A field-robotics research group wants a four-wheel-drive robot lawn mower. It will keep the group's trial lawn long while the group tries out navigation and control on it. The researchers will change boards and wiring often, so the electronics must be easy to reach. They walk beside the mower, so it must make itself safe when someone opens it, lifts it or stops it.

The lawn is uneven, with gentle slopes, and is reached through a garden gate. The mower works in sun, dust and dew but not in rain, and is stored indoors. It follows the boundary wire already in the ground. The existing charger ends in a two-pole GX16 plug.

A small prototype workshop builds it, and one person assembles it. The workshop can't weld, and its filament printer takes nothing longer than 250 mm.

| Need | Target or limit |
|---|---|
| Number | 1 a year |
| Width, driving straight | 600 mm at most |
| Length, driving straight | 950 mm at most |
| Mass | 25 kg at most |
| Cutting width | 300 mm at least |
| Cutting height | adjustable from 85 to 95 mm at least |
| Ground speed | 0.35 m/s at least |
| Slope | 10 degrees at full mass |
| Supply | 25.9 V, 150 W on average |
| Running time at that power | 90 min at least |
| Step under one front wheel, driving straight | 35 mm, all wheels bearing, still cutting |
| Turning at a row's end | no torn turf |
| Openings in the sides of the blade guard | 12 mm at most |
| Blades at rest after stop button, lid removal or lifting clear of the ground | within 3 s |
| Access to the boards | without tools |

---

**What the lawn asks of the wheels**

I size everything for 25 kg, or 245 N. On a 10 degree slope, with rolling resistance taken as a tenth of the weight, the wheels must push 245 × (0.174 + 0.098) = 67 N. On 250 mm wheels, four gear motors of 2.5 N m give 4 × 2.5 / 0.125 = 80 N. At 31 rpm they run at 0.41 m/s.

Two load cases size the structure:
- One front wheel carries the front axle's whole share, 123 N.
- That wheel also scrubs sideways with 0.6 of its load, 74 N.

**Turning without tearing the turf**

| Choice | Option | Verdict |
|---|---|---|
| Turning | Four fixed wheels, skidding | Dragging the tyres sideways takes 4 × 37 N × 0.275 m = 41 N m; rated traction gives 4 × 20 N × 0.23 m = 18 N m |
| | Swivelling front wheels, tie rod | Reaches dead centre at 90 degrees |
| | Swivelling front wheels, steering motor | Works, but adds a drive that the wheels make needless |
| | **Swivelling front wheels, gear-coupled, swung by their own traction** | Chosen |
| Cutting | One disc 345 mm across | Its motor would hang under the middle of the body, so its height screw would come up among the boards |
| | Two discs side by side | Their blades would collide, or leave an uncut strip |
| | **Two discs, staggered** | Chosen |
| Body | One filament-printed shell | 500 mm long, so it would be glued up from pieces; the printer takes 250 |
| | **Square tubes on plug-in corners** | Chosen; needs no welding |

Each front tyre runs 74 mm outboard of its swivel. Driving one front wheel harder than the other therefore swings both, with up to 20 N × 74 mm = 1.5 N m from each. Equal drive cancels out through the gears.

The coupling needs an odd number of gears, so that both pods turn the same way. The swivels are 312 mm apart. Three gears would be 160 mm across in a beam 90 mm wide. Five would be 82 mm across in a cover 84 mm wide inside, with no room for its screws. Seven of module 2 with 26 teeth fit. The middle one turns a potentiometer.

At the motor's 7 N m peak a pod passes on 56 N × 74 mm = 4.1 N m. That is 160 N at the teeth and about 15 MPa at their roots, where acetal yields at about 65. Backlash adds up to 6 × 0.08 = 0.48 mm, or 1.1 degrees between the wheels, plus the play in the bores.

**A front axle that rocks**

On a rigid axle a 35 mm step would lift a wheel. The crossbeam therefore rocks 6 degrees each way on a 16 mm pin, which gives 460 × sin 6° = 48 mm between the wheels. If one wheel hangs free while the other scrubs, the stop takes up to (123 × 230 + 74 × 197) / 29 = 1,480 N. The neck's stops are therefore tied into its solid nose. Whether printed PETG bears that when warm from the sun has to be worked out.

The same joint senses lifting. A spring pushes one side of the beam up with about 35 N at 40 mm, or 1.4 N m. Off the ground it tips the beam to its stop, and a magnet leaves a reed switch.

Each pod hangs on a steel tube, 10 mm outside and 6 mm inside. The motor's lead passes through it and only twists by 90 degrees each way. The worst moment is 123 × 74 + 74 × 196 = 23.6 N m, which gives 276 MPa. Quenched and tempered, 42CrMo4 yields at about 750, but fatigue at the notch of the tube's shoulder is still to be worked out. The two 6000 bearings stand 26 mm apart, and the lower one takes about 980 N of its static 1.9 kN.

**Keeping wheel loads out of the gearboxes**

Each wheel sits on its own hub in two 6903 bearings, and the motor's shaft only turns it. The outer bearing sees at worst (123 × 26.5 + 74 × 125) / 15 = 834 N, against about 2.5 kN static. All four drives share hub, cap, plate and rim.

**Two discs between the axles**

The blades sweep 177 mm circles. The discs' centres are 168 mm apart across and 76 mm along, so the circles clear each other by 7 mm while the swaths overlap by 9. Together they cut 345 mm.

Each motor gives 0.14 N m at 3,100 rpm, or 45 W, and drives its disc directly. It hangs in a cup on an M8 screw with a wing nut, and slides 10 mm up or down. A spring keeps the nut seated.

The wheelbase follows from the guard. Between the rear tyres and the sweep of the front ones, 550 mm leaves 268 mm. The guard is 270 mm long and fits because its corners are cut back. Combs with 10 mm slots at front and rear let grass in.

**Pieces for a single mower**

Moulds make no sense for one machine, so pieces are printed, cut or turned.

| Pieces | Material | Process and what it asks |
|---|---|---|
| Rails, posts | aluminium 6063-T6, 25 × 2 square | sawn, straight cuts; holes through one wall |
| Floor, skins, front plate | steel DC01, 0.8 mm | laser-cut, powder-coated; flat |
| Guard, axle channel, deck, plate frame | aluminium 5052-H32 | laser-cut, the first two bent; reliefs at the guard's corners |
| Motor plates, cutter discs | aluminium 6061-T6 | laser-cut |
| Wheel hubs, bearing caps, disc hubs | aluminium 6061-T6 | turned |
| Swivel tubes | steel 42CrMo4 | turned, square milled |
| Gears | acetal | turned, hobbed |
| Crossbeam, gear cover, lid frame | PA12 | sintered, as they exceed 250 mm; slotted cover holes take up unequal shrinkage |
| Pods, axle housings, side boxes, hood, flap | ASA, for sun | filament-printed |
| Neck, rims | PETG | filament-printed |
| Blades | stainless steel 420 | laser-cut, hardened, ground |
| Panes | acrylic | laser-cut |

Motors, bearings, tyres, frame corners, battery, switches and fan filters are bought.

**Power, leads and the ways to stop**

Seven cells in series and three in parallel hold 25.9 V × 10 Ah = 259 Wh. The controller limits each wheel to 3 A and each running cutter to 4 A, at most 20 A together, which matches the main fuse. To run up, one cutter at a time briefly takes 9 A. With the rest at their limits that makes 25 A; how long the fuse and the pack bear it must be worked out.

The stop button, the lid switch and the flap switch lie in series with the coil of the drives' relay. When it drops, a resistor brakes the motors. Without the flap switch, opening the flap alone would stop nothing. It is a reed switch under the upper rear rail, and opens once the flap has folded down by about 5 degrees and taken its magnet 12 mm away.

The fans' grilles have gaps of 4.5 mm, which would let clippings in. Under each grille therefore lies a disc of wire cloth with 0.1 mm openings. The lift switch shorts the cutters through a gate of its own, so the wheels can still back off twisted ground. The cutter leads have a loop for the height travel. The flap's leads cross the rear sill with slack.

**Building it and getting back in**

1. Lower frame, floor and electronics deck.
2. Posts, upper frame and skins.
3. Rear axle, neck, then the finished front axle on its pin.
4. Hood, side boxes, cutter units and guard.
5. Flap, wheels and discs.
6. Battery, clamp, power plate and lid.

For service, the flap folds down against its magnets and the lid lifts off.

**Check against the brief**

| Target | Verdict |
|---|---|
| One a year | Met; no piece needs a mould |
| Width 600 mm | Met: 542 over the guard |
| Length 950 mm | Met: 853 with the flap shut |
| Mass 25 kg | To be tested: budget 20.5 kg, possibly 22.5 |
| Cutting width 300 mm | Met: 345 |
| Cutting height 85 to 95 mm | Met: 80 to 100 |
| Speed 0.35 m/s | Met: 0.41 at rated speed |
| Slope 10 degrees | Met on paper: 80 N against 67 |
| 25.9 V, 150 W | Voltage met; average power to be tested |
| 90 min | 259 / 150 = 1.7 h; to be tested with the power |
| Step of 35 mm | To be tested: the axle's stop comes at 48 mm, but the lift switch opens at about 40, when its gap has grown by only another 0.5 mm, and the stop lies just 0.7 mm past opening; the gap's setting and spread need working out |
| Turf | To be tested |
| Guard openings 12 mm | Met: 10 |
| Blades at rest in 3 s | Missed when only the rear or the left side is lifted, as no switch opens; otherwise to be tested, and I expect under 2 |
| Boards without tools | Met: they lie open under the lid; taking one out needs a hex key |
| Boundary wire | To be tested: the sensor hangs under the neck, near the front motors |
| GX16 charger | Two-pole socket in the flap; the buyer has yet to confirm the plug's contacts, 29.4 V and at most 5 A |
| Assembly by one person | To be tried |

Of these weak spots, those that touch a need stay open, and I accept only the others:
- Parallel pods are not true steering geometry. Turning about the rear axle at full lock, the front tyres still slip by 14 and 18 degrees. If that tears turf, the turns must be made wider.
- In mid-swing the tyres reach about 630 mm across, so the gate must be taken straight. At full lock the axle follows only 33 mm.
- The lift switch misses a lift of the rear or the left side alone, so a lift switch at each end of the rear axle must stop the cutters when its wheel loses its load; the sprung travel it needs has to be worked out. A left front wheel 40 mm higher than the right stops the cutters.
- The pods ride 88 mm above the lawn, and the comb's slots end at 75. Both lean tall grass over before it is cut, so the cut must be tried.
- The guard ends 40 mm above the lawn and is open below. At front and rear the blades sweep about 7 mm behind the skirts and as little as 40 mm above their edge, so fingers hooked under it touch them; the guard must bar them there and still clear the 35 mm step. Whether a shoe, or a hand from the sides, can reach the blades has to be tried.
- Changing the battery means undoing six screws.
- The bay has no gaskets, so dust and dew are missed. The lid and the flap bear straight on the frame; seats for gaskets, and a squeeze that the flap's magnets can hold, have to be worked out. The six 26 mm vents into the side boxes need filters too.
- Dust finer than 0.1 mm passes the fan filters, and the airflow that they leave has to be tested. How hot the bay gets in the sun, under clear panes, isn't worked out yet.

The model that follows has no rear lift switches, no gaskets, no vent filters and no bar to fingers under the guard yet. I hold back its release until these are in, and trials show that the guard keeps fingers and shoes off the blades.

design.py (build123d, millimetres) builds the pieces and their assembly, and ends with product, the parts list, where each made piece names the folder of its shop programs. Its other words: bodies: what moves as one, the first standing still; joins: how the copies of a body hold; joints: a tree, each at 0 in the pose drawn; stops: copies that meet at the end of a range; couples: gears, screws, belts and cables; followers: pushed along until they touch; rolls: how it runs on the floor; springs: their two ends; cables: drawn only; order: each copy with the way it comes from, and how far; show: about six seconds of the product at work; along: threaded on before the wire is fixed; beside: lies by the product; yearly: how many are made in a year; spec: the ratings, loads, sizes and flows of such a product; drives: what moves each axis. Part 1 of 4:

FILE: design.py
"""Four-wheel-drive robot lawn mower with a self-steering front axle.

x to the right, y forward, z up; the rear axle lies at y = 0."""
import functools
import math

from build123d import *


UP, DOWN, AHEAD, BACK, RIGHT, LEFT = (0, 0, 1), (0, 0, -1), (0, 1, 0), (0, -1, 0), (1, 0, 0), (-1, 0, 0)
SIDES = (-1, 1)
CUT = Mode.SUBTRACT

# Fastener holes
TAP_PILOT, TAP_CLEAR = 2.8, 4.0  # for 3.5 self-tapping screws
CLEAR = {3: 3.4, 4: 4.5, 5: 5.5, 6: 6.6, 8: 9.0}
INSERT_L = 8
TIGHT_IN_METAL, TIGHT_IN_PLASTIC = 0.02, 0.07  # press fits
WASHERS = {4: (4.3, 9, 0.8), 5: (5.3, 10, 1), 6: (6.4, 12, 1.6)}  # ISO 7089: bore, outside, thickness
WIDE_WASHERS = {4: (4.3, 12, 1), 8: (8.4, 24, 2)}  # ISO 7093
CIRCLIPS = {8: (7.6, 10.6, 0.8), 17: (16.2, 20.8, 1)}  # DIN 471: groove, outside, thickness; the groove is 0.1 wider
RIVET_NUT_D = 7
GROMMET_HOLE = 16
EDGE_BREAK = 0.2  # milled on the cut edges of skins, floor, axle channel and guard that a hand meets; not drawn

# Wheels
WHEEL_D, TYRE_W, RIM_D = 250, 50, 206
TRACK, WHEELBASE = 460, 550
AXLE_Z = WHEEL_D / 2
TREAD_BLOCKS, TREAD_DEPTH, TREAD_ROW = 40, 5, 14

# Wheel drive, along its axis from the gear motor's face
MOTOR_X = 192
MOTOR_D, GEARBOX_L, MOTOR_L, ENCODER_L = 42, 59, 126, 18
MOTOR_PILOT, MOTOR_PCD, SHAFT_D, SHAFT_L = 25, 35, 8, 22
MOTOR_LEAD_UP, MOTOR_LEAD_L = 23.5, 10
CAP_D, CAP_PCD, PLATE_T = 64, 54, 3
CAP_FLANGE_END, CAP_ROOM_END, CAP_END, CAP_NOSE_D = 13, 8, 36, 44
BEARING_D, BEARING_AT, BEARING_W = 30, (8, 23), 7  # two 6903 carry the wheel, and the motor's shaft only turns it
SEAL_TRACK, SEAL_W, CAP_WEB_D = 20, 5, 27
HUB_D, HUB_START, HUB_HEX_AT, HUB_END, HUB_AF = 17, 4, 38, 54, 14
HUB_BORE, HUB_BORE_DEPTH, HUB_TAP_DEPTH, HUB_TAP_DRILL, HUB_NOSE = SHAFT_D + 0.1, 24, 14, (5, 17), 1.5
WHEEL_KEY, WHEEL_KEY_AT, HUB_KEYWAY = (3, 5.2), (5, 20), (3.02, 5.4, 18)  # width, and reach from the axis; from, to; the keyway's width, reach and length
HUB_SEAT = HUB_D + 0.01  # k5, for the turning inner rings
TYRE_MID = TRACK / 2 - MOTOR_X
RIM_FACE, RIM_FLOOR = 61, 4

# Frame
TUBE, TUBE_WALL, TUBE_R = 25, 2, 1
FRAME_W, FRAME_REAR, FRAME_FRONT, FRAME_BOTTOM, FRAME_TOP = 185, -145, 355, 195, 342
FRAME_L, FRAME_H = FRAME_FRONT - FRAME_REAR, FRAME_TOP - FRAME_BOTTOM
FRAME_Y, FRAME_Z = (FRAME_FRONT + FRAME_REAR) / 2, (FRAME_TOP + FRAME_BOTTOM) / 2
RAIL_X = (FRAME_W - TUBE) / 2
END_Y = (FRAME_REAR + TUBE / 2, FRAME_FRONT - TUBE / 2)
RAIL_Z = (FRAME_BOTTOM + TUBE / 2, FRAME_TOP - TUBE / 2)
RAIL_UNDERSIDE = FRAME_TOP - TUBE
SKIN_T = 0.8
SKIN_X = FRAME_W / 2 + SKIN_T
FLOOR_Z = FRAME_BOTTOM - SKIN_T
SKIN_SCREWS_LOW, SKIN_SCREWS_HIGH, FLOOR_SCREWS = (-70, 50, 160), (-70, 105, 280), (-58, 120, 290)  # along y
FLOOR_CABLE, FLOOR_DRAINS = (30, 22), [(s * 40, y) for s in SIDES for y in (-110, 320)]

# Rear axle
CHANNEL_L, CHANNEL_W, CHANNEL_H, CHANNEL_T, CHANNEL_TOP = 432, 80, 31, 2, 188
TROUGH_END, TROUGH_W, TROUGH_BOTTOM, TROUGH_R, TROUGH_WALL = 214, 75, 89, 28, 3
TROUGH_TOP = CHANNEL_TOP - CHANNEL_T
AXLE_BOLT_Y, AXLE_BOLT_SEAT = 28.5, 160
CHANNEL_SCREWS = [(x, s * 26) for x in (9, 185) for s in SIDES]

# Side boxes and cutters
BOX_OUT, BOX_Y, BOX_L, BOX_BOTTOM, BOX_TOP, BOX_WALL, BOX_LID_T = 229, 253, 144, 117, 261, 2.5, 6
SLIDE_X, CUT_HEIGHT, CUT_TRAVEL = 142, 90, 10
CUTTER_X, CUTTER_STAGGER = 84, 38  # the right cutter runs ahead and the left behind, so that their swaths overlap by 9
CUTTER_AT = (CUTTER_X - SLIDE_X, CUTTER_STAGGER)  # from the height screw, like all places in a box
BOX_X0, BOX_X1 = SKIN_X - SLIDE_X, BOX_OUT - SLIDE_X
BOX_POSTS = [(x, s * (BOX_L / 2 - 6)) for x in (BOX_X0 + 6, BOX_X1 - 6) for s in SIDES]
GUARD_POSTS = BOX_POSTS[:1] + BOX_POSTS[2:]  # the motor stands under the second
BOX_BOLT_Y, BOX_PAD, BOX_VENTS, BOX_VENT_Z, BOX_VENT_D = 28, 6, (-48, -16, 16, 48), 240, 26  # the foremost vent takes the motor's lead
BOX_LIP_PLAY, BOX_LIP_T = 0.6, 2.2  # the lid's locating lip
WELL, WELL_FLOOR = (26, 64, 4), 5  # the recess round the wing nut: reach, width, depth
CUTTER_FACE, CUTTER_D, CUTTER_L, CUTTER_PCD, CUTTER_PILOT = 113, 77, 62, 40, 22
CUTTER_SHOULDER, CUTTER_SHAFT_L, CUTTER_TAP, CUTTER_KEY = (10, 5), 20.5, 12, (2, 4.8)
CUP_D, CUP_BORE, CUP_FLOOR, CUP_RIM, CUP_ARM, CUP_ROOM = 86, 80, 5, 20, (6, 34, 15, 55), 89  # the arm: from and to in y and in z
SLIDE, SLIDE_PLAY, GUIDE_WALL, GUIDE_LIP, CUP_CAP_T, CUP_SCREW_Y = (14, 90), 0.3, 3, 8, 10, 30
STEM_SEAT, STEM_PITCH = 5.5, 1.25
SPRING, SPRING_L = {"wire": 1.2, "outer": 19, "active_coils": 5, "free_length": 50}, 27
WELL_Z = BOX_TOP + BOX_LID_T - WELL[2]
SPRING_TOP = WELL_Z - WELL_FLOOR
CUP_H = SPRING_TOP - SPRING_L - CUP_CAP_T - CUTTER_FACE
DISC_D, DISC_T, DISC_PCD, DISC_PILOT = 146, 3, 39, 16
DISC_SPIGOT = (DISC_PILOT - 0.1, DISC_T - 0.5)
DISC_HUB_D, DISC_HUB_FLANGE, DISC_HUB_BOSS, DISC_HUB_KEYWAY = 50, 7, 18, (2.02, 5)
BLADES, BLADE_R, BLADE_L, BLADE_W, BLADE_T, BLADE_EYE, BLADE_BEVEL = 3, 62, 36, 18, 0.8, 10, 20
BLADE_BUSH_D, BLADE_BUSH_NECK, BLADE_BUSH_FLANGE = 7, 1.4, (12, 1.5)
DISC_Z = CUT_HEIGHT + BLADE_BUSH_NECK
DISC_HUB_H = CUTTER_FACE - CUTTER_SHOULDER[1] - DISC_Z - DISC_T
GUARD_FACES = ((0, 271), (30, 253), (75, 155.5), (90, 135))  # a quarter's skirts: the way each looks, and its distance from the middle
GUARD_T, GUARD_BEND, GUARD_RELIEF, GUARD_EDGE_Z = 2, 2, 2, 40  # the skirts end 40 above the lawn and 40 below the lowest cut
GUARD_H = BOX_BOTTOM - GUARD_EDGE_Z
COMB_SLOT, COMB_PITCH, COMB_DEPTH, SWATH = 10, 22, 35, CUTTER_X + BLADE_R + BLADE_L - BLADE_EYE  # slots let the grass in, but no finger

# Front axle
GEAR_M, GEAR_TEETH, GEAR_FACE, BACKLASH = 2, 26, 15, 0.08
GEAR_STEP = GEAR_M * GEAR_TEETH
SWIVEL_X = 3 * GEAR_STEP
LINK_GEARS = (-2, -1, 0, 1, 2)
STEER = 90
POD_D, POD_BOTTOM, POD_TOP, POD_NOSE = 90, 88, 190, 49
POD_FACE = MOTOR_X - SWIVEL_X
BEAM_BOTTOM, BEAM_TOP, COVER_TOP, TURRET_TOP = 192, 226, 258, 268
GEAR_Z = BEAM_TOP + 1
SWIVEL_D, SWIVEL_BORE, SWIVEL_BOTTOM, SWIVEL_TOP = 10, 6, 163, 268
SWIVEL_BEARING_D, SWIVEL_BEARING_W = 26, 8  # 6000
SWIVEL_SEAT, SWIVEL_SQUARE, SWIVEL_NECK = SWIVEL_D + 0.03, 8, 7.9
FLANGE_D, FLANGE_Z, FLANGE_T, FLANGE_SCREWS = 39, 181, 4, 30  # the swivel tube's flange, and its screws' circle
STOP_R, STOP_D = 30, 16
GEAR_PIN_D, GEAR_PIN_Z, SWIVEL_GEAR_HUB, THRUST_D = 8, 208, (26, 11), 14.5
GEAR_TIP_D, GEAR_BORE = GEAR_STEP + 2 * GEAR_M, GEAR_PIN_D + 0.05  # backlash and bores leave under 2 degrees between the front wheels
SENSOR_HUB, SENSOR_PIN_DEPTH, SENSOR_BORE, SENSOR_SCREW_Z, POT_FLAT = (24, 14), 12, 6.03, 24, 1.5
POT_LUG, KEY_HOLE_D, KEY_HOLE_Y = (0, -8.5), 7, 46  # the hole through which the set screw is tightened
COVER_SCREWS = [(s * 110, t * 35) for s in SIDES for t in SIDES] + [(s * 192, 0) for s in SIDES]
COVER_SEAT, COVER_SLOT = 244, 5.5  # the screws' holes are slots along the beam, as the two long prints shrink unequally
ROCK, ROCK_Z, ROCK_PIN_D, ROCK_BORE, ROCK_BOSS = 6, 197, 16, 16.1, 28  # the front axle rocks on a pin, so that all four wheels bear
ROCK_PIN_SEAT, ROCK_GAP, ROCK_FLOAT, ROCK_TAP, ROCK_SCREW_SEAT = 60, 2, 1.2, (6.8, 22, 17), 215
CHIN, CHIN_Z, ROCK_STOPS = (100, 14), (168, 180), (22, 36, -44, -38)  # the neck's shelf under the beam: width, front edge; the stops in x and y
BUTTRESS_L, BUTTRESS_Z, BUTTRESS_BEVEL = 20, (194, 218), 7  # ties the stops into the girder: length, the ends of its slope, the bevel that clears the tyres
AXLE_SPRING, AXLE_SPRING_AT, AXLE_SPRING_L = {"wire": 1.4, "outer": 15, "active_coils": 8, "free_length": 63}, (-40, -24, 177), 42
LIFT_SWITCH_AT, LIFT_SWITCH_L, LIFT_GAP, LIFT_MAGNET = (-40, 0), 27, 5.5, (6, 3)  # the gap grows to 9.7 at the stop
SENSOR_SCREWS = [(s * 10, 6) for s in SIDES]
NECK_Y, NECK_FLANGE = FRAME_FRONT + SKIN_T, 10
NECK_AXLE = WHEELBASE - NECK_Y
NECK_L = NECK_AXLE - POD_D / 2 - ROCK_GAP
NECK_ROOT, NECK_NOSE = (90, 195, 275), (56, CHIN_Z[0], 225)  # width, bottom, top
FRONT_CABLE_X, FRONT_CABLE_Z, NECK_CABLE = 40, 303, (420, 236)
FRONT_CABLES = [(-FRONT_CABLE_X, FRONT_CABLE_Z), (FRONT_CABLE_X, FRONT_CABLE_Z), (0, NECK_CABLE[1])]

# Hood, lid and flap
HOOD_W, HOOD_REAR, HOOD_FRONT, HOOD_BOTTOM, HOOD_TOP, HOOD_WALL = 210, 345, 417, 245, 398, 3
HOOD_WINDOW, HOOD_SCREW_Z, HOOD_CABLE = (176, 358, 385), (262, 310), (392, FRONT_CABLE_Z)
HOOD_SCREW_Y, RELIEF_HOLE = NECK_Y + 7, 10
AERIAL = (27, 404)
HOOD_REAR_WALL, HOOD_PANE_LAP = 4, 3.5
SONAR_X, SONAR_Z, SONAR_D, SONAR_L = 60, 362, 18, 26
LID_L, LID_BAR, LID_FRONT_BAR, LID_T, LID_SKIRT, LID_TONGUE, PANE_T, PANE_LAP = 488, 12, 30, 10, 28, (186, 8), 2, 6
PANE_PLAY = 1
LID_STANDS, LID_YAW, LID_LEAN = (394, -132), -12, 8
LID_SWITCH_Z = FRAME_TOP + 7
FLAP_OPEN = 130
FLAP_W, FLAP_FACE, FLAP_T, FLAP_BOTTOM, FLAP_TOP, FLAP_WALL, EAR_R = 216, -39.5, 3, -22.5, 152, 5, 18  # from the pivot, shut
FLAP_INSIDE = FLAP_FACE + FLAP_T
FLAP_LIP_X, FLAP_SILL, CATCH_Z, MAGNET, STRIKE = 89, 13.5, RAIL_Z[1] - RAIL_Z[0], (13, 4.5), (16, 2, 10)
STRIP_X, STRIP_TOP, STRIP_BOTTOM, STRIP_W, STRIP_T, STRIP_PITCH = 98, 139, -10, 12, 1, 9
FAN_X, FAN_Z, FAN, FAN_T, FAN_HOLES, GRILLE_T = 28, 63, 50, 10, 40, 2  # 50 mm fan
FAN_FILTER = (50, 1.5)  # lies in a recess of the flap, under the grille
FLAP_SWITCH, FLAP_SWITCH_X, FLAP_SWITCH_GAP = (24, 12, 6), 34, 3  # a reed switch under the upper rear rail; its magnet has the same case
FLAP_SWITCH_Y = FRAME_REAR + TUBE_R + FLAP_SWITCH[1] / 2
SHELF_Z, SHELF_EDGE = RAIL_UNDERSIDE - RAIL_Z[0], TUBE_R - TUBE / 2 - FLAP_SWITCH_GAP  # the magnet's shelf in the flap
FITTING_Z, SOCKET_X, KEY_X, STOP_X, KEY_FLATS = 113, -46, 0, 62, 16
KEY_PLATE = (38, 26, 1)
PIVOT_D, PIVOT_SEAT, PIVOT_WASHER, PIVOT_FLANGE, WAVE_GAP = 8, 100.5, 1.6, (16, 1.5), 3.2
PIVOT_L, PIVOT_EYE = PIVOT_SEAT + WAVE_GAP - SKIN_X, PIVOT_D + 0.3

# Electronics bay
BATTERY, BATTERY_Y = (130, 80, 56), -48  # seven 18650 cells across and three high
CLAMP_T, PAD, SIDE_PAD, SIDE_PAD_DROP, PAD_FITTED = 6, (20, 70, 3), (20, 14, 3), 14, 2
CLAMP_REACH, CLAMP_PILLAR_H, CLAMP_H = 52, 50, BATTERY[2] + PAD_FITTED + CLAMP_T
CLAMP_PILLARS = [(0, BATTERY_Y + s * CLAMP_REACH) for s in SIDES]
POWER_Y, POWER_PLATE, POWER_SCREWS = -45.5, (130, 145, 3), (-80, 10)
POWER_Z = RAIL_UNDERSIDE
PLATE_FRAME, PLATE_LEDGE = (176, POWER_PLATE[1], 4), 10
PLATE_SCREWS = [(s * 58, t * (POWER_PLATE[1] - PLATE_LEDGE) / 2) for s in SIDES for t in SIDES]
FUSE_AT, CHARGE_FUSE_AT, RELAY_AT, RESISTOR_AT, TERMINALS_AT = (-44, -78), (-6, -78), (40, -78), (-39, -34), (0, 6)
FUSE_EAR, RELAY_EAR, RESISTOR_EAR, TERMINALS_EAR, EAR_T = (0, 18), (0, 21), (20, 0), (47, 0), 3
POWER_FIXINGS = [(x + s * u, y + s * v) for (x, y), (u, v) in ((FUSE_AT, FUSE_EAR), (CHARGE_FUSE_AT, FUSE_EAR), (RELAY_AT, RELAY_EAR), (RESISTOR_AT, RESISTOR_EAR),
                                                               (TERMINALS_AT, TERMINALS_EAR)) for s in SIDES]
POWER_WIRE_HOLES = [(-22, -48), (15, -22), (-15, -22), (22, -48)]
BAR_Y, BAR = 222, (176, 15, 4)
DECK_Y, DECK, PILLAR_H = 182, (124, 284, 2), 70
DECK_Z = FRAME_BOTTOM + PILLAR_H
PILLARS = [(s * 54, y) for s in SIDES for y in (48, 316)]
BOARD_Z = DECK_Z + 10
BOARD_Y, BOARD, BOARD_CORNER, BOARD_HOLE = 131, (116, 146, 1.6), 2, 3.2
BOARD_HOLES = [(s * 53, t * 68) for s in SIDES for t in SIDES]
BOARD_PLUGS = {
    "supply": (-38, -62), "relay": (-22, -62), "stop": (-9, -62), "left fan": (4, -62), "right fan": (17, -62), "light": (30, -62),
    "left encoder": (-44, -50), "right encoder": (44, -50),
    "steering": (-44, 50), "boundary": (-28, 50), "lid": (-13, 50), "radio": (10, 50), "inertial": (34, 50),
    "left driver": (-31, 62), "cutter driver": (0, 62), "right driver": (31, 62),
    "lift": (-2, 50), "left sonar": (21.5, 50), "right sonar": (47.5, 50), "flap": (43, -62)}
WLAN_AT = (36, 0)
DRIVERS, DRIVER_Y, DRIVER = (-42, 0, 42), 276, (38, 64, 1.6)
DRIVER_HOLES = [(s * 15, y) for s in SIDES for y in (-28, 14)]
RADIO_AT, INERTIAL_AT = (-18, 224), (34, 224)
BOARD_POSTS = [(x, BOARD_Y + y) for x, y in BOARD_HOLES] + [(d + x, DRIVER_Y + y) for d in DRIVERS for x, y in DRIVER_HOLES]


# Features that many pieces share

def at(point, up=UP, x=None):
    """A place whose z axis points along up."""
    return Location(Plane(origin=point, z_dir=up, x_dir=x))


def polar(r, count, start=0):
    return [(r * math.cos(math.radians(start + 360 * k / count)), r * math.sin(math.radians(start + 360 * k / count))) for k in range(count)]


def level(points, z):
    return [(x, y, z) for x, y in points]


def block(x0, x1, y0, y1, z0, z1, mode=Mode.ADD):
    with Locations(((x0 + x1) / 2, (y0 + y1) / 2, (z0 + z1) / 2)):
        Box(abs(x1 - x0), abs(y1 - y0), abs(z1 - z0), mode=mode)


def boss(points, out, d, height):
    """Round bosses that rise from the points."""
    with Locations(*[at(p, out) for p in points]):
        Cylinder(d / 2, height, align=(Align.CENTER, Align.CENTER, Align.MIN))


def drill(points, out, d, depth, lead_in=0):
    """Holes from the points into a face that looks along out."""
    with Locations(*[at(p, out) for p in points]):
        Cylinder(d / 2, depth, align=(Align.CENTER, Align.CENTER, Align.MAX), mode=CUT)
        if lead_in:
            Cone(d / 2, d / 2 + lead_in, lead_in, align=(Align.CENTER, Align.CENTER, Align.MAX), mode=CUT)


def insert_holes(points, out, d):
    """Seats for heat-set inserts, with room for the screw's tip."""
    drill(points, out, d + 1, INSERT_L + 4)


def half_section(points):
    """The (radius, z) outline of a round piece."""
    with BuildSketch(Plane.XZ) as sketch:
        Polygon(*points, align=None)
    return sketch.sketch


def hexagon(across_flats, z):
    with BuildSketch(Plane.XY.offset(z)) as sketch:
        RegularPolygon(across_flats / 2, 6, major_radius=False)
    return sketch.sketch


def blank(width, length, corner, holes):
    """A rectangle with round holes (x, y, d)."""
    with BuildSketch() as sketch:
        if corner:
            RectangleRounded(width, length, corner)
        else:
            Rectangle(width, length)
        for x, y, d in holes:
            with Locations((x, y)):
                Circle(d / 2, mode=CUT)
    return sketch.sketch


def stadium(inset, z):
    """The outline of the crossbeam and its cover."""
    with BuildSketch(Plane.XY.offset(z)) as sketch:
        SlotCenterToCenter(2 * SWIVEL_X, POD_D - 2 * inset)
    return sketch.sketch


# Frame: square aluminium tubes along y, with holes (place, face, d) through one wall

def tube(length, holes=()):
    with BuildPart() as part:
        with BuildSketch(Plane.XZ):
            RectangleRounded(TUBE, TUBE, TUBE_R)
            Rectangle(TUBE - 2 * TUBE_WALL, TUBE - 2 * TUBE_WALL, mode=CUT)
        extrude(amount=length / 2, both=True)
        for y, face, d in holes:
            drill([Vector(face) * TUBE / 2 + Vector(0, y, 0)], face, d, TUBE_WALL + 1)
    return part.part


AXLE_NUT_Y, BOX_NUT_Y = (-AXLE_BOLT_Y, AXLE_BOLT_Y), (BOX_Y - BOX_BOLT_Y, BOX_Y + BOX_BOLT_Y)
RAIL_L, CROSS_RAIL_L, POST_L = FRAME_L - 2 * TUBE, FRAME_W - 2 * TUBE, FRAME_H - 2 * TUBE
POST_HOLES = [(0, RIGHT, TAP_PILOT)]


def lower_rail_holes(outside):
    holes = [(y, outside, TAP_PILOT) for y in SKIN_SCREWS_LOW] + [(y, DOWN, TAP_PILOT) for y in FLOOR_SCREWS]
    holes += [(y, DOWN, RIVET_NUT_D) for y in AXLE_NUT_Y] + [(y, outside, RIVET_NUT_D) for y in BOX_NUT_Y]
    return [(y - FRAME_Y, face, d) for y, face, d in holes]


def upper_rail_holes(outside):
    holes = [(y, outside) for y in SKIN_SCREWS_HIGH] + [(y, DOWN) for y in (*POWER_SCREWS, BAR_Y)]
    return [(y - FRAME_Y, face, TAP_PILOT) for y, face in holes]


def make_left_lower_rail():
    return tube(RAIL_L, lower_rail_holes(LEFT))


def make_right_lower_rail():
    return tube(RAIL_L, lower_rail_holes(RIGHT))


def make_left_upper_rail():
    return tube(RAIL_L, upper_rail_holes(LEFT))


def make_right_upper_rail():
    return tube(RAIL_L, upper_rail_holes(RIGHT))


def make_cross_rail():
    return tube(CROSS_RAIL_L)


def make_post():
    return tube(POST_L, POST_HOLES)


# Skins and plates: each is a flat outline, which the laser follows

SKIN_SCREWS = [(y, RAIL_Z[0]) for y in SKIN_SCREWS_LOW] + [(y, RAIL_Z[1]) for y in SKIN_SCREWS_HIGH] + [(y, FRAME_Z) for y in END_Y]


def side_skin_outline():
    holes = [(y, z, TAP_CLEAR) for y, z in SKIN_SCREWS] + [(END_Y[0], RAIL_Z[0], CLEAR[6]), (BOX_Y + BOX_VENTS[-1], BOX_VENT_Z, GROMMET_HOLE)]
    holes += [(y, RAIL_Z[0], 11) for y in BOX_NUT_Y]
    holes += [(BOX_Y + y, BOX_VENT_Z, BOX_VENT_D) for y in BOX_VENTS[:-1]]  # the fans' air leaves through the side box, past the cutter motor
    return blank(FRAME_L, FRAME_H, 2, [(y - FRAME_Y, z - FRAME_Z, d) for y, z, d in holes])


def make_side_skin():
    with BuildPart() as part:
        extrude(side_skin_outline(), SKIN_T)
    return part.part


def floor_outline():
    holes = [(s * RAIL_X, y, TAP_CLEAR) for s in SIDES for y in FLOOR_SCREWS] + [(s * RAIL_X, y, 11) for s in SIDES for y in AXLE_NUT_Y]
    holes += [(x, y, CLEAR[4]) for x, y in PILLARS + CLAMP_PILLARS] + [(s * FLOOR_CABLE[0], FLOOR_CABLE[1], GROMMET_HOLE) for s in SIDES]
    holes += [(x, y, 5) for x, y in FLOOR_DRAINS]
    return blank(FRAME_W, FRAME_L, 2, [(x, y - FRAME_Y, d) for x, y, d in holes])


def make_floor():
    with BuildPart() as part:
        extrude(floor_outline(), SKIN_T)
    return part.part


FRONT_PLATE_H = HOOD_WINDOW[2] + 6 - FRAME_BOTTOM
FRONT_PLATE_Z = FRAME_BOTTOM + FRONT_PLATE_H / 2
NECK_SCREWS = [(s * RAIL_X, z) for s in SIDES for z in RAIL_Z]


def front_plate_outline():
    holes = [(x, z, CLEAR[6]) for x, z in NECK_SCREWS] + [(x, z, GROMMET_HOLE) for x, z in FRONT_CABLES] + [(0, LID_SWITCH_Z, 7.4)]
    return blank(FRAME_W, FRONT_PLATE_H, 2, [(x, z - FRONT_PLATE_Z, d) for x, z, d in holes])


def make_front_plate():
    with BuildPart() as part:
        extrude(front_plate_outline(), SKIN_T)
    return part.part


def deck_outline():
    holes = [(x, y, CLEAR[4]) for x, y in PILLARS] + [(x, y, 4.2) for x, y in BOARD_POSTS]
    return blank(*DECK[:2], 4, [(x, y - DECK_Y, d) for x, y, d in holes])


def make_deck():
    with BuildPart() as part:
        extrude(deck_outline(), DECK[2])
    return part.part


POWER_HOLES = ([(x, y, CLEAR[4]) for x, y in PLATE_SCREWS] + [(x, y - POWER_Y, CLEAR[3]) for x, y in POWER_FIXINGS]
               + [(x, y - POWER_Y, 6) for x, y in POWER_WIRE_HOLES])
POWER_CORNER = 4


def make_power_plate():
    with BuildPart() as part:
        extrude(blank(*POWER_PLATE[:2], POWER_CORNER, POWER_HOLES), POWER_PLATE[2])
    return part.part


def plate_frame_outline():
    with BuildSketch() as sketch:
        add(blank(*PLATE_FRAME[:2], POWER_CORNER, [(s * RAIL_X, y - POWER_Y, TAP_CLEAR) for s in SIDES for y in POWER_SCREWS]))
        RectangleRounded(CROSS_RAIL_L, PLATE_FRAME[1] - 2 * PLATE_LEDGE, 2, mode=CUT)
    return sketch.sketch


def make_plate_frame():
    """Hangs under the upper rails. The power plate is screwed on from above, and the battery comes out through the window."""
    with BuildPart() as part:
        extrude(plate_frame_outline(), PLATE_FRAME[2])
        drill(level(PLATE_SCREWS, PLATE_FRAME[2]), UP, 4, PLATE_FRAME[2])
    return part.part


def cable_bar_outline():
    return blank(*BAR[:2], 2, [(s * RAIL_X, 0, TAP_CLEAR) for s in SIDES])


def make_cable_bar():
    with BuildPart() as part:
        extrude(cable_bar_outline(), BAR[2])
    return part.part


def make_main_board():
    with BuildPart() as part:
        extrude(blank(*BOARD[:2], BOARD_CORNER, [(x, y, BOARD_HOLE) for x, y in BOARD_HOLES]), BOARD[2])
    return part.part


def make_battery_clamp():
    """A bridge over the pack, the short way, with a lip at each end, lined with foam, on two pillars; z = 0 is the floor."""
    end, roof, band, lip = BATTERY[1] / 2 + PAD_FITTED, CLAMP_H - CLAMP_T, 24, 5
    with BuildPart() as part:
        block(-band / 2, band / 2, -end, end, roof, CLAMP_H)
        for s in SIDES:
            block(-band / 2, band / 2, s * end, s * (CLAMP_REACH + 6), CLAMP_PILLAR_H, CLAMP_H)
            block(-band / 2, band / 2, s * end, s * (end + lip), roof - 24, CLAMP_H)
        drill([(0, s * CLAMP_REACH, CLAMP_H) for s in SIDES], UP, CLEAR[4], CLAMP_H - CLAMP_PILLAR_H)
    return part.part


# Rear axle

def motor_bay(face, mouth, depth):
    """The seat of a wheel drive whose motor face lies at x = face: pilot, inserts, bore, and a groove for the leads."""
    drill([(mouth, 0, AXLE_Z)], RIGHT, CAP_D + 0.8, mouth - face, lead_in=0.8)
    drill([(face, 0, AXLE_Z)], RIGHT, MOTOR_D + 1.4, depth, lead_in=0.8)
    block(face - depth, face, -5, 5, AXLE_Z, AXLE_Z + MOTOR_LEAD_UP + 3.5, CUT)
    insert_holes([(face, y, AXLE_Z + z) for y, z in polar(CAP_PCD / 2, 4, 45)], RIGHT, 4)


def trough_section(inset, x):
    with BuildSketch(Plane.YZ.offset(x)) as sketch:
        with Locations((0, TROUGH_BOTTOM + inset)):
            Rectangle(TROUGH_W - 2 * inset, TROUGH_TOP - TROUGH_BOTTOM - inset, align=(Align.CENTER, Align.MIN))
        fillet(sketch.vertices().group_by(Axis.Y)[0], TROUGH_R - inset)
    return sketch.sketch


def make_axle_housing():
    """The right half; the left one is the same piece turned round."""
    start, end, end_wall = 0.3, TROUGH_END, 14
    with BuildPart() as part:
        extrude(trough_section(0, start), end - start)
        chamfer(part.edges().filter_by(Axis.X).group_by(Axis.Z)[-1], 1.5)
        extrude(trough_section(TROUGH_WALL, start + TROUGH_WALL), MOTOR_X - end_wall - start - TROUGH_WALL, mode=CUT)
        for s in SIDES:  # bolt pads
            block(RAIL_X - 10, RAIL_X + 10, s * (AXLE_BOLT_Y - 7), s * (TROUGH_W / 2 - 2), AXLE_BOLT_SEAT, TROUGH_TOP)
            block(start + 1, 16, s * 19, s * (TROUGH_W / 2 - 2), TROUGH_TOP - 16, TROUGH_TOP)
        motor_bay(MOTOR_X, end, end_wall)
        bolts = [(RAIL_X, s * AXLE_BOLT_Y) for s in SIDES]
        drill(level(bolts, TROUGH_TOP), UP, CLEAR[5], TROUGH_TOP - AXLE_BOLT_SEAT)
        drill(level(bolts, TROUGH_BOTTOM), DOWN, 11, AXLE_BOLT_SEAT - TROUGH_BOTTOM)  # driver holes
        for s in SIDES:  # their thin outer edge is squared off
            block(RAIL_X - 4, RAIL_X + 4, s * AXLE_BOLT_Y, s * TROUGH_W / 2, TROUGH_BOTTOM, TROUGH_BOTTOM + 18, CUT)
        drill([(RAIL_X * 2, 0, TROUGH_BOTTOM)], DOWN, 4, TROUGH_WALL)  # drain
        insert_holes(level(CHANNEL_SCREWS, TROUGH_TOP), UP, 4)
    return part.part


CHANNEL_HOLES = ([(s * x, y, CLEAR[4]) for s in SIDES for x, y in CHANNEL_SCREWS] + [(s * RAIL_X, t * AXLE_BOLT_Y, CLEAR[5]) for s in SIDES for t in SIDES]
                 + [(s * FLOOR_CABLE[0], FLOOR_CABLE[1], GROMMET_HOLE) for s in SIDES])


def make_axle_channel():
    """z = 0 is the underside of its web."""
    with BuildPart() as part:
        with BuildSketch(Plane.YZ) as section:
            for inset, mode in ((0, Mode.ADD), (CHANNEL_T, CUT)):
                with BuildSketch(mode=mode) as outline:
                    with Locations((0, CHANNEL_T - inset)):
                        Rectangle(CHANNEL_W - 2 * inset, CHANNEL_H - inset, align=(Align.CENTER, Align.MAX))
                    fillet(outline.vertices().group_by(Axis.Y)[-1], 2 * CHANNEL_T - inset)
        extrude(amount=CHANNEL_L / 2, both=True)
        for x, y, d in CHANNEL_HOLES:
            drill([(x, y, CHANNEL_T)], UP, d, CHANNEL_T)
    return part.part


def make_axle_saddle():
    """Fills the gap between channel and floor; its two collars line the channel's cable holes."""
    holes = [(x, y, 10 if d == CLEAR[4] else d) for x, y, d in CHANNEL_HOLES if abs(x) <= RAIL_X and d < GROMMET_HOLE] + [(*CLAMP_PILLARS[1], 10)]
    ways, thickness = [(s * FLOOR_CABLE[0], FLOOR_CABLE[1]) for s in SIDES], FLOOR_Z - CHANNEL_TOP
    with BuildPart() as part:
        extrude(blank(FRAME_W, TROUGH_W, 4, holes), thickness)
        boss(level(ways, 0), DOWN, GROMMET_HOLE - 0.4, CHANNEL_T + 1)
        drill(level(ways, thickness), UP, GROMMET_HOLE - 3.5, thickness + CHANNEL_T + 1, lead_in=5.5)
    return part.part


# Wheel drive: z runs outward from the gear motor's face

def motor_plate_outline():
    with BuildSketch() as sketch:
        Circle(CAP_D / 2)
        Circle(MOTOR_PILOT / 2 + 0.1, mode=CUT)
        with Locations(*polar(MOTOR_PCD / 2, 4), *polar(CAP_PCD / 2, 4, 45)):
            Circle(CLEAR[4] / 2, mode=CUT)
    return sketch.sketch


def make_motor_plate():
    with BuildPart() as part:
        extrude(motor_plate_outline(), PLATE_T)
    return part.part


EDGE = 0.5  # the lead-in on turned pieces
BEARING_SEAT, SEAL_AT, CAP_WEB = BEARING_D - TIGHT_IN_METAL, CAP_END - SEAL_W, (BEARING_AT[0] + BEARING_W, BEARING_AT[1])
HUB_SHOULDER, HUB_GROOVE, TRACK_LEAD = BEARING_AT[1] + BEARING_W, (BEARING_AT[0] - 1.1, BEARING_AT[0]), (0.7, 1.5)


def make_bearing_cap():
    """A bearing lies on each side of the web, and the seal in front of the outer one."""
    r, nose, seat, web = CAP_D / 2, CAP_NOSE_D / 2, BEARING_SEAT / 2, CAP_WEB_D / 2
    with BuildPart() as part:
        revolve(half_section([
            (nose, PLATE_T), (r - EDGE, PLATE_T), (r, PLATE_T + EDGE), (r, CAP_FLANGE_END - EDGE), (r - EDGE, CAP_FLANGE_END), (nose, CAP_FLANGE_END),
            (nose, CAP_END - EDGE), (nose - EDGE, CAP_END), (seat + EDGE, CAP_END), (seat, CAP_END - EDGE), (seat, CAP_WEB[1]), (web, CAP_WEB[1]),
            (web, CAP_WEB[0]), (seat, CAP_WEB[0]), (seat, CAP_ROOM_END + EDGE), (seat + EDGE, CAP_ROOM_END), (nose, CAP_ROOM_END)]), Axis.Z)
        drill(level(polar(CAP_PCD / 2, 4, 45), CAP_FLANGE_END), UP, CLEAR[4], CAP_FLANGE_END)
    return part.part


def make_wheel_hub():
    """Shoulder and circlip hold it between its bearings; the seal runs on the shoulder, which no bearing passes."""
    r, track, groove = HUB_SEAT / 2, SEAL_TRACK / 2, CIRCLIPS[HUB_D][0] / 2
    with BuildPart() as part:
        revolve(half_section([
            (0, HUB_START), (r - EDGE, HUB_START), (r, HUB_START + 2 * EDGE), (r, HUB_GROOVE[0]), (groove, HUB_GROOVE[0]), (groove, HUB_GROOVE[1]), (r, HUB_GROOVE[1]),
            (r, HUB_SHOULDER), (track, HUB_SHOULDER), (track, HUB_HEX_AT - TRACK_LEAD[1]), (track - TRACK_LEAD[0], HUB_HEX_AT), (r, HUB_HEX_AT),
            (r, HUB_END - HUB_NOSE), (r - HUB_NOSE, HUB_END), (0, HUB_END)]), Axis.Z)
        with BuildSketch(Plane.XY.offset(HUB_HEX_AT)):
            Circle(track)
            RegularPolygon(HUB_AF / 2, 6, major_radius=False, mode=CUT)
        extrude(amount=HUB_END - HUB_HEX_AT, mode=CUT)
        drill([(0, 0, HUB_START)], DOWN, HUB_BORE, HUB_BORE_DEPTH, lead_in=EDGE)
        block(0, HUB_KEYWAY[1], -HUB_KEYWAY[0] / 2, HUB_KEYWAY[0] / 2, HUB_START, HUB_START + HUB_KEYWAY[2], CUT)
        drill([(0, 0, HUB_END)], UP, *HUB_TAP_DRILL)
        drill([(0, 0, HUB_END)], UP, 6, HUB_TAP_DEPTH, lead_in=EDGE)
    return part.part


def make_rim():
    r, wall, inner, hub_r, bead = RIM_D / 2, 3.5, TYRE_MID - TYRE_W / 2 + 2, 17, 3
    with BuildPart() as part:
        revolve(half_section([
            (0, HUB_HEX_AT), (hub_r, HUB_HEX_AT), (hub_r, RIM_FACE - 14), (hub_r + 6, RIM_FACE - 8), (r - wall - 2, RIM_FACE - 3.5), (r - wall, RIM_FACE - 5.5),
            (r - wall, inner), (r - 1, inner), (r, inner + 1), (r, RIM_FACE - bead), (r + bead, RIM_FACE - bead), (r + bead, RIM_FACE), (0, RIM_FACE)]), Axis.Z)
        extrude(hexagon(HUB_AF + 0.2, HUB_HEX_AT), HUB_END - HUB_HEX_AT, mode=CUT)
        drill([(0, 0, HUB_HEX_AT)], DOWN, HUB_AF + 0.1, 1.5, lead_in=1.4)
        drill([(0, 0, RIM_FACE)], UP, 14, RIM_FACE - HUB_END - RIM_FLOOR)
        drill([(0, 0, RIM_FACE)], UP, CLEAR[6], RIM_FACE - HUB_END)
    return part.part


# Front axle: x = y = 0 is the swivel's axis or the beam's middle, z is the height above the lawn

FLANGE_HOLES = polar(FLANGE_SCREWS / 2, 4, 45)


def make_pod():
    tail, barrel_d, tail_d = POD_FACE - MOTOR_L - 6, 72, 62
    with BuildPart() as part:
        with BuildSketch(Plane.XY.offset(POD_BOTTOM)):
            Circle(POD_D / 2)
        extrude(amount=POD_TOP - POD_BOTTOM)
        chamfer(part.edges().filter_by(GeomType.CIRCLE), 2)
        boss([(0, 0, AXLE_Z)], RIGHT, barrel_d, POD_NOSE)
        boss([(0, 0, AXLE_Z)], LEFT, tail_d, -tail)
        chamfer(part.faces().sort_by(Axis.X)[0].edges(), 3)
        boss([(-STOP_R, 0, POD_TOP)], UP, STOP_D, 9)  # steering stop
        motor_bay(POD_FACE, POD_NOSE, MOTOR_L + 2)
        block(-14, 3.5, -3.5, 3.5, AXLE_Z, SWIVEL_BOTTOM - 2, CUT)  # the lead turns up into the tube
        drill([(0, 0, POD_TOP)], UP, FLANGE_D + 2, POD_TOP - FLANGE_Z)  # seat of the swivel tube's flange
        drill([(0, 0, FLANGE_Z)], UP, SWIVEL_BORE + 1, FLANGE_Z - AXLE_Z)
        drill([(0, 0, FLANGE_Z)], UP, SWIVEL_SEAT, FLANGE_Z - SWIVEL_BOTTOM + 1, lead_in=0.5)
        insert_holes(level(FLANGE_HOLES, FLANGE_Z), UP, 4)
        drill([(0, 0, POD_BOTTOM)], DOWN, 4, AXLE_Z - POD_BOTTOM)  # drain
    return part.part


SQUARE_TOP, SQUARE_AF = GEAR_Z + GEAR_FACE + SWIVEL_GEAR_HUB[1], SWIVEL_SQUARE + 0.04
SWIVEL_GROOVE = (SQUARE_TOP, SQUARE_TOP + CIRCLIPS[8][2] + 0.1)


def make_swivel_tube():
    """The steering torque goes in by the flange and out by the square, so that the bore stays free for the motor lead."""
    r, flange, collar, neck, groove = SWIVEL_D / 2, FLANGE_D / 2, THRUST_D / 2, SWIVEL_NECK / 2, CIRCLIPS[8][0] / 2
    with BuildPart() as part:
        revolve(half_section([
            (0, SWIVEL_BOTTOM), (r - EDGE, SWIVEL_BOTTOM), (r, SWIVEL_BOTTOM + EDGE), (r, FLANGE_Z), (flange, FLANGE_Z), (flange, FLANGE_Z + FLANGE_T),
            (collar, FLANGE_Z + FLANGE_T), (collar, BEAM_BOTTOM), (r, BEAM_BOTTOM), (r, SQUARE_TOP - 2), (neck, SQUARE_TOP - 0.5), (neck, SWIVEL_GROOVE[0]),
            (groove, SWIVEL_GROOVE[0]), (groove, SWIVEL_GROOVE[1]), (neck, SWIVEL_GROOVE[1]), (neck, SWIVEL_TOP - 0.3), (neck - 0.3, SWIVEL_TOP), (0, SWIVEL_TOP)]), Axis.Z)
        with BuildSketch(Plane.XY.offset(BEAM_TOP)):
            Circle(collar)
            Rectangle(SQUARE_AF, SQUARE_AF, mode=CUT)
        extrude(amount=SQUARE_TOP - BEAM_TOP, mode=CUT)
        drill([(0, 0, SWIVEL_TOP)], UP, SWIVEL_BORE, SWIVEL_TOP - SWIVEL_BOTTOM, lead_in=0.3)
        drill([(0, 0, SWIVEL_BOTTOM)], DOWN, SWIVEL_BORE, EDGE, lead_in=EDGE)
        drill(level(FLANGE_HOLES, FLANGE_Z + FLANGE_T), UP, CLEAR[4], FLANGE_T)
    return part.part


AXLE_SPRING_TOP = AXLE_SPRING_AT[2] + AXLE_SPRING_L


def make_crossbeam():
    """A ribbed tray, open below, with its own pivot, both swivel seats and the seats of the five gear pins in one piece."""
    wall, h, half = 3.5, BEAM_TOP - BEAM_BOTTOM, POD_D / 2
    swivels, pins = [(s * SWIVEL_X, 0) for s in SIDES], [(k * GEAR_STEP, 0) for k in LINK_GEARS]
    with BuildPart() as part:
        extrude(stadium(0, BEAM_BOTTOM), h)
        extrude(stadium(wall, BEAM_BOTTOM), h - wall, mode=CUT)
        block(-SWIVEL_X - half + 1, SWIVEL_X + half - 1, -2, 2, BEAM_BOTTOM + 9, BEAM_TOP)  # ribs and bosses
        for s in SIDES:
            stop = SWIVEL_X + STOP_D / 2
            block(s * stop, s * (stop + 7), -half + 3, half - 3, BEAM_BOTTOM, BEAM_TOP)
            block(s * 22, s * 26, -half, half, BEAM_BOTTOM, BEAM_TOP)
            block(s * 76, s * 80, -half, half, BEAM_BOTTOM, BEAM_TOP)
            block(s * 22, s * (ROCK_STOPS[1] + 2), -half, ROCK_STOPS[3], BEAM_BOTTOM, BEAM_TOP)  # bears on the neck's stops
        boss([(0, -half, ROCK_Z)], AHEAD, ROCK_BOSS, POD_D)
        block(-5, 5, -half, half, ROCK_Z, BEAM_TOP)
        boss([(*LIFT_SWITCH_AT, BEAM_BOTTOM)], UP, 12, h)
        boss([(*AXLE_SPRING_AT[:2], BEAM_TOP)], DOWN, AXLE_SPRING["outer"] + 2, BEAM_TOP - AXLE_SPRING_TOP)
        boss([(*AXLE_SPRING_AT[:2], AXLE_SPRING_TOP)], DOWN, AXLE_SPRING["outer"] - 4, 5)
        boss(level(swivels, BEAM_BOTTOM), UP, 38, h)
        boss(level(pins, GEAR_PIN_Z - 4), UP, 18, GEAR_Z - 0.2 - GEAR_PIN_Z + 4)
        boss(level(COVER_SCREWS, BEAM_TOP), DOWN, 14, 15)
        with BuildSketch(Plane.XY.offset(BEAM_TOP)):  # the lip that locates the cover
            SlotCenterToCenter(2 * SWIVEL_X, POD_D - 7)
            SlotCenterToCenter(2 * SWIVEL_X, POD_D - 10, mode=CUT)
            with Locations(*COVER_SCREWS):
                Circle(9, mode=CUT)
        extrude(amount=2)
        drill(level(swivels, BEAM_TOP), UP, SWIVEL_BEARING_D - 4, h)
        drill(level(swivels, BEAM_TOP), UP, SWIVEL_BEARING_D - TIGHT_IN_PLASTIC, SWIVEL_BEARING_W, lead_in=0.5)
        drill(level(swivels, BEAM_BOTTOM), DOWN, SWIVEL_BEARING_D - TIGHT_IN_PLASTIC, SWIVEL_BEARING_W, lead_in=0.5)
        drill(level(pins, GEAR_Z - 0.2), UP, GEAR_PIN_D - TIGHT_IN_PLASTIC, GEAR_Z - 0.2 - GEAR_PIN_Z, lead_in=0.5)
        insert_holes(level(COVER_SCREWS, BEAM_TOP), UP, 4)
        drill([(0, half, ROCK_Z)], AHEAD, ROCK_BORE, POD_D, lead_in=0.5)
        drill([(*LIFT_SWITCH_AT, BEAM_BOTTOM)], DOWN, LIFT_MAGNET[0] + 0.2, LIFT_MAGNET[1])
    return part.part


def make_gear_cover():
    wall, round_r, h = 3, 12, COVER_TOP - BEAM_TOP
    swivels = [(s * SWIVEL_X, 0) for s in SIDES]
    with BuildPart() as part:
        extrude(stadium(0, BEAM_TOP), h)
        fillet(part.edges().group_by(Axis.Z)[-1], round_r)
        with BuildPart(mode=CUT) as room:
            extrude(stadium(wall, BEAM_TOP), h - wall)
            fillet(room.edges().group_by(Axis.Z)[-1], round_r - wall)
            drill(level(COVER_SCREWS, COVER_TOP), UP, 13, h)  # leaves the screws' bosses, up to the roof
        boss([(k * GEAR_STEP, 0, COVER_TOP - 1) for k in LINK_GEARS if k], DOWN, 14, COVER_TOP - 1.5 - GEAR_Z - GEAR_FACE)  # keep the idlers down
        boss(level(swivels, COVER_TOP), UP, 18, 3)
        boss([(0, 0, COVER_TOP)], UP, 36, TURRET_TOP - COVER_TOP)  # carries the potentiometer
        boss([(0, KEY_HOLE_Y, GEAR_Z + SENSOR_SCREW_Z)], BACK, KEY_HOLE_D + 6, 12)
        drill([(0, 0, COVER_TOP - wall)], DOWN, 30, TURRET_TOP - COVER_TOP)
        drill([(0, 0, TURRET_TOP)], UP, 10.3, wall)
        drill([(*POT_LUG, TURRET_TOP)], UP, 2.2, 2)
        drill([(0, KEY_HOLE_Y, GEAR_Z + SENSOR_SCREW_Z)], AHEAD, KEY_HOLE_D, 13, lead_in=0.5)
        drill(level(swivels, COVER_TOP + 3), UP, SWIVEL_NECK + 1.6, wall + 3)
        drill(level(COVER_SCREWS, COVER_TOP), UP, 8.5, COVER_TOP - COVER_SEAT)
        with BuildSketch(Plane.XY.offset(BEAM_TOP)), Locations(*COVER_SCREWS):
            SlotOverall(COVER_SLOT, CLEAR[4])
        extrude(amount=h, mode=CUT)
    return part.part


def gear_outline():
    """Involute teeth of 20 degrees."""
    pitch = GEAR_STEP / 2
    base, tip, root = pitch * math.cos(math.radians(20)), GEAR_TIP_D / 2, pitch - 1.25 * GEAR_M
    involute = lambda r: math.tan(math.acos(base / r)) - math.acos(base / r)
    half = lambda r: (math.pi * GEAR_M - BACKLASH) / (4 * pitch) + involute(pitch) - involute(max(r, base))
    point = lambda r, a: (r * math.cos(a), r * math.sin(a))
    radii, step = [base + (tip - base) * f for f in (0, 0.15, 0.4, 0.7, 1)], 2 * math.pi / GEAR_TEETH
    with BuildSketch() as sketch:
        with BuildLine():
            for a in (k * step for k in range(GEAR_TEETH)):
                for s in SIDES:
                    Line(point(root, a + s * half(root)), point(base, a + s * half(base)))
                    Spline(*[point(r, a + s * half(r)) for r in radii])
                Line(point(tip, a - half(tip)), point(tip, a + half(tip)))
                ThreePointArc(point(root, a + half(root)), point(root, a + step / 2), point(root, a + step - half(root)))
        make_face()
    return sketch.sketch


def make_idler_gear():
    with BuildPart() as part:
        extrude(gear_outline(), GEAR_FACE)
        drill([(0, 0, 0)], DOWN, GEAR_BORE, GEAR_FACE, lead_in=EDGE)
    return part.part


def make_sensor_gear():
    """Runs on its pin, and takes the potentiometer's shaft from above; the set screw is tightened on the shaft's flat once the cover is on."""
    hub_d, hub = SENSOR_HUB
    with BuildPart() as part:
        extrude(gear_outline(), GEAR_FACE)
        boss([(0, 0, GEAR_FACE)], UP, hub_d, hub)
        drill([(0, 0, GEAR_FACE + hub)], UP, SENSOR_BORE, GEAR_FACE + hub, lead_in=EDGE)
        drill([(0, 0, 0)], DOWN, GEAR_BORE, SENSOR_PIN_DEPTH, lead_in=EDGE)
        drill([(hub_d / 2, 0, SENSOR_SCREW_Z)], RIGHT, 4, hub_d / 2)
    return part.part


def make_swivel_gear():
    hub_d, hub = SWIVEL_GEAR_HUB
    with BuildPart() as part:
        extrude(gear_outline(), GEAR_FACE)
        boss([(0, 0, GEAR_FACE)], UP, hub_d, hub)
        boss([(0, 0, 0)], DOWN, THRUST_D, GEAR_Z - BEAM_TOP)
        block(-SWIVEL_SQUARE / 2, SWIVEL_SQUARE / 2, -SWIVEL_SQUARE / 2, SWIVEL_SQUARE / 2, BEAM_TOP - GEAR_Z, GEAR_FACE + hub, CUT)
        drill([(0, 0, BEAM_TOP - GEAR_Z)], DOWN, SWIVEL_SQUARE, EDGE, lead_in=EDGE)
    return part.part


def neck_section(y, inset=0):
    """The girder's outline at y, between its root on the flange and its nose."""
    f = (y - NECK_FLANGE) / (NECK_L - NECK_FLANGE)
    w, z0, z1 = (a + (b - a) * f for a, b in zip(NECK_ROOT, NECK_NOSE))
    with BuildSketch(Plane.XZ.offset(-y)) as sketch:
        with Locations((0, (z0 + z1) / 2)):
            RectangleRounded(w - 2 * inset, z1 - z0 - 2 * inset, 7 - inset)
    return sketch.sketch


ROCK_SCREW_Y, NECK_SOLID = NECK_L - ROCK_PIN_SEAT / 2, ROCK_PIN_SEAT + 4

def make_neck():
    """The hollow girder from the frame's front face (y = 0) to the axle's pivot. Its shelf carries the two stops, the spring and the lift switch."""
    wall, on_shelf = 4, lambda x, y: (x, NECK_AXLE + y, CHIN_Z[1])
    foot = (0, CHIN_Z[0]), (ROCK_STOPS[1] - BUTTRESS_BEVEL, CHIN_Z[0]), (ROCK_STOPS[1], CHIN_Z[0] + BUTTRESS_BEVEL)
    with BuildPart() as part:
        with BuildSketch(Plane.XZ):
            with Locations((0, FRAME_Z)):
                RectangleRounded(FRAME_W, FRAME_H, 4)
            with Locations((0, FRONT_CABLE_Z)):
                RectangleRounded(120, 42, 10, mode=CUT)
        extrude(amount=-NECK_FLANGE)
        loft([neck_section(NECK_FLANGE), neck_section(NECK_L)])
        loft([neck_section(0, wall), neck_section(NECK_L - NECK_SOLID, wall)], mode=CUT)
        for s in SIDES:
            block(s * (FRAME_W / 2 - 16), s * FRAME_W / 2, 0, 14, HOOD_SCREW_Z[0] - 8, HOOD_SCREW_Z[1] + 8)
            drill([(s * FRAME_W / 2, HOOD_SCREW_Y - NECK_Y, z) for z in HOOD_SCREW_Z], (s, 0, 0), TAP_PILOT, 14)
        with BuildSketch(Plane.XZ.offset(-NECK_L)):
            Polygon(*foot, (ROCK_STOPS[1], BUTTRESS_Z[0]), (NECK_NOSE[0] / 2, BUTTRESS_Z[1]), (0, BUTTRESS_Z[1]), align=None)
            mirror(about=Plane.YZ)
        extrude(amount=BUTTRESS_L)
        block(-CHIN[0] / 2, CHIN[0] / 2, NECK_AXLE + ROCK_STOPS[2], NECK_AXLE + CHIN[1], *CHIN_Z)
        with BuildSketch(Plane.XZ.offset(-NECK_L)):
            beam = lambda x: (x, ROCK_Z + (BEAM_BOTTOM - ROCK_Z) / math.cos(math.radians(ROCK)) - x * math.tan(math.radians(ROCK)))
            Polygon(*foot, beam(ROCK_STOPS[1]), beam(ROCK_STOPS[0]), (ROCK_BOSS / 2, CHIN_Z[1]), (0, CHIN_Z[1]), align=None)
            mirror(about=Plane.YZ)
        extrude(amount=NECK_L - NECK_AXLE - ROCK_STOPS[3])
        boss([(0, NECK_L, ROCK_Z)], AHEAD, ROCK_BOSS - 2, ROCK_GAP)
        drill([(0, NECK_L + ROCK_GAP, ROCK_Z)], AHEAD, ROCK_PIN_D, ROCK_GAP + NECK_SOLID, lead_in=0.5)
        drill([(0, ROCK_SCREW_Y, ROCK_SCREW_SEAT)], DOWN, 11, 30)
        drill([(0, ROCK_SCREW_Y, ROCK_SCREW_SEAT)], UP, CLEAR[5], ROCK_SCREW_SEAT - CHIN_Z[0])
        drill([on_shelf(*AXLE_SPRING_AT[:2])], UP, AXLE_SPRING["outer"] + 1, CHIN_Z[1] - AXLE_SPRING_AT[2])
        drill([on_shelf(*AXLE_SPRING_AT[:2])], UP, 4, CHIN_Z[1] - CHIN_Z[0])  # drain
        drill([on_shelf(*LIFT_SWITCH_AT)], UP, 8.4, CHIN_Z[1] - CHIN_Z[0])
        drill([on_shelf(x, y) for x, y in SENSOR_SCREWS], UP, TAP_PILOT, CHIN_Z[1] - CHIN_Z[0])
        drill([(x, NECK_FLANGE, z) for x, z in NECK_SCREWS], AHEAD, CLEAR[6], NECK_FLANGE)
        drill([(0, NECK_CABLE[0] - NECK_Y, CHIN_Z[1])], DOWN, 14, 16)  # for the leads of boundary sensor and lift switch, and a drain
    return part.part


ROCK_PIN_L, ROCK_PIN_OD = ROCK_PIN_SEAT + ROCK_GAP + POD_D + ROCK_FLOAT, ROCK_PIN_D - 0.02


def make_axle_pin():
    """z = 0 is its rear end, deep in the neck."""
    with BuildPart() as part:
        boss([(0, 0, 0)], UP, ROCK_PIN_OD, ROCK_PIN_L)
        chamfer(part.edges().filter_by(GeomType.CIRCLE), 2 * EDGE)
        drill([(0, 0, ROCK_PIN_L)], UP, *ROCK_TAP[:2])
        drill([(0, 0, ROCK_PIN_L)], UP, 8, ROCK_TAP[2], lead_in=EDGE)
        drill([(ROCK_PIN_D / 2, 0, ROCK_PIN_SEAT / 2)], RIGHT, 5, ROCK_PIN_D)
    return part.part


# Side boxes and cutters: x = y = 0 is the height screw's axis, x points outboard

def slide_section(play, z):
    with BuildSketch(Plane.XY.offset(z)) as sketch:
        Rectangle(SLIDE[0] + 2 * play, SLIDE[1] + 2 * play)
    return sketch.sketch


def box_outline(inset, z):
    with BuildSketch(Plane.XY.offset(z)) as sketch:
        with Locations(((BOX_X0 + BOX_X1) / 2, 0)):
            RectangleRounded(BOX_X1 - BOX_X0 - 2 * inset, BOX_L - 2 * inset, 4 - inset)
    return sketch.sketch


def make_side_box():
    """Two upright channels guide the motor cup's slide. The cup goes in from below, and reaches out under the frame."""
    h, guide_top, mouth = BOX_TOP - BOX_BOTTOM, CUTTER_FACE + CUP_H - CUT_TRAVEL, SLIDE[1] / 2 - GUIDE_LIP
    bolts = lambda x: [(x, s * BOX_BOLT_Y, RAIL_Z[0]) for s in SIDES]
    with BuildPart() as part:
        extrude(box_outline(0, BOX_BOTTOM), h)
        extrude(box_outline(BOX_WALL, BOX_BOTTOM + BOX_WALL), h, mode=CUT)
        with Locations(*level(BOX_POSTS, BOX_BOTTOM + h / 2)):
            Box(9, 9, h)
        extrude(slide_section(SLIDE_PLAY + GUIDE_WALL, BOX_BOTTOM), guide_top - BOX_BOTTOM)  # the guide, its webs and the bolts' pad
        block(-2, 2, 1 - BOX_L / 2, BOX_L / 2 - 1, BOX_BOTTOM, guide_top)
        for s in SIDES:
            block(0, BOX_X1 - 1, s * (SLIDE[1] / 2 - 2), s * (SLIDE[1] / 2), BOX_BOTTOM, guide_top)
        block(BOX_X0 + 1, BOX_X0 + BOX_PAD, 4 - BOX_L / 2, BOX_L / 2 - 4, FLOOR_Z, RAIL_Z[0] + TUBE / 2)
        extrude(slide_section(SLIDE_PLAY, BOX_BOTTOM), h, mode=CUT)
        block(-SLIDE[0], SLIDE[0], -mouth, mouth, BOX_BOTTOM + BOX_WALL, BOX_TOP, CUT)
        drill([(*CUTTER_AT, BOX_BOTTOM)], DOWN, CUP_ROOM, FLOOR_Z - BOX_BOTTOM)
        block(BOX_X0 + BOX_WALL + 5, 0, CUP_ARM[0] - 2, mouth, BOX_BOTTOM, BOX_BOTTOM + BOX_WALL, CUT)
        block(BOX_X0, BOX_POSTS[1][0] + 16, BOX_POSTS[1][1] - 8, BOX_L / 2, BOX_BOTTOM, FLOOR_Z, CUT)
        drill(bolts(BOX_X0), LEFT, CLEAR[5], BOX_PAD)
        drill(bolts(BOX_X1), RIGHT, 8, BOX_WALL)  # driver holes
        drill([(BOX_X0, y, BOX_VENT_Z) for y in BOX_VENTS], LEFT, BOX_VENT_D, BOX_WALL)
        drill(level(BOX_POSTS, BOX_TOP), UP, TAP_PILOT, 14)
        drill(level(GUARD_POSTS, BOX_BOTTOM), DOWN, TAP_PILOT, 14)
    return part.part
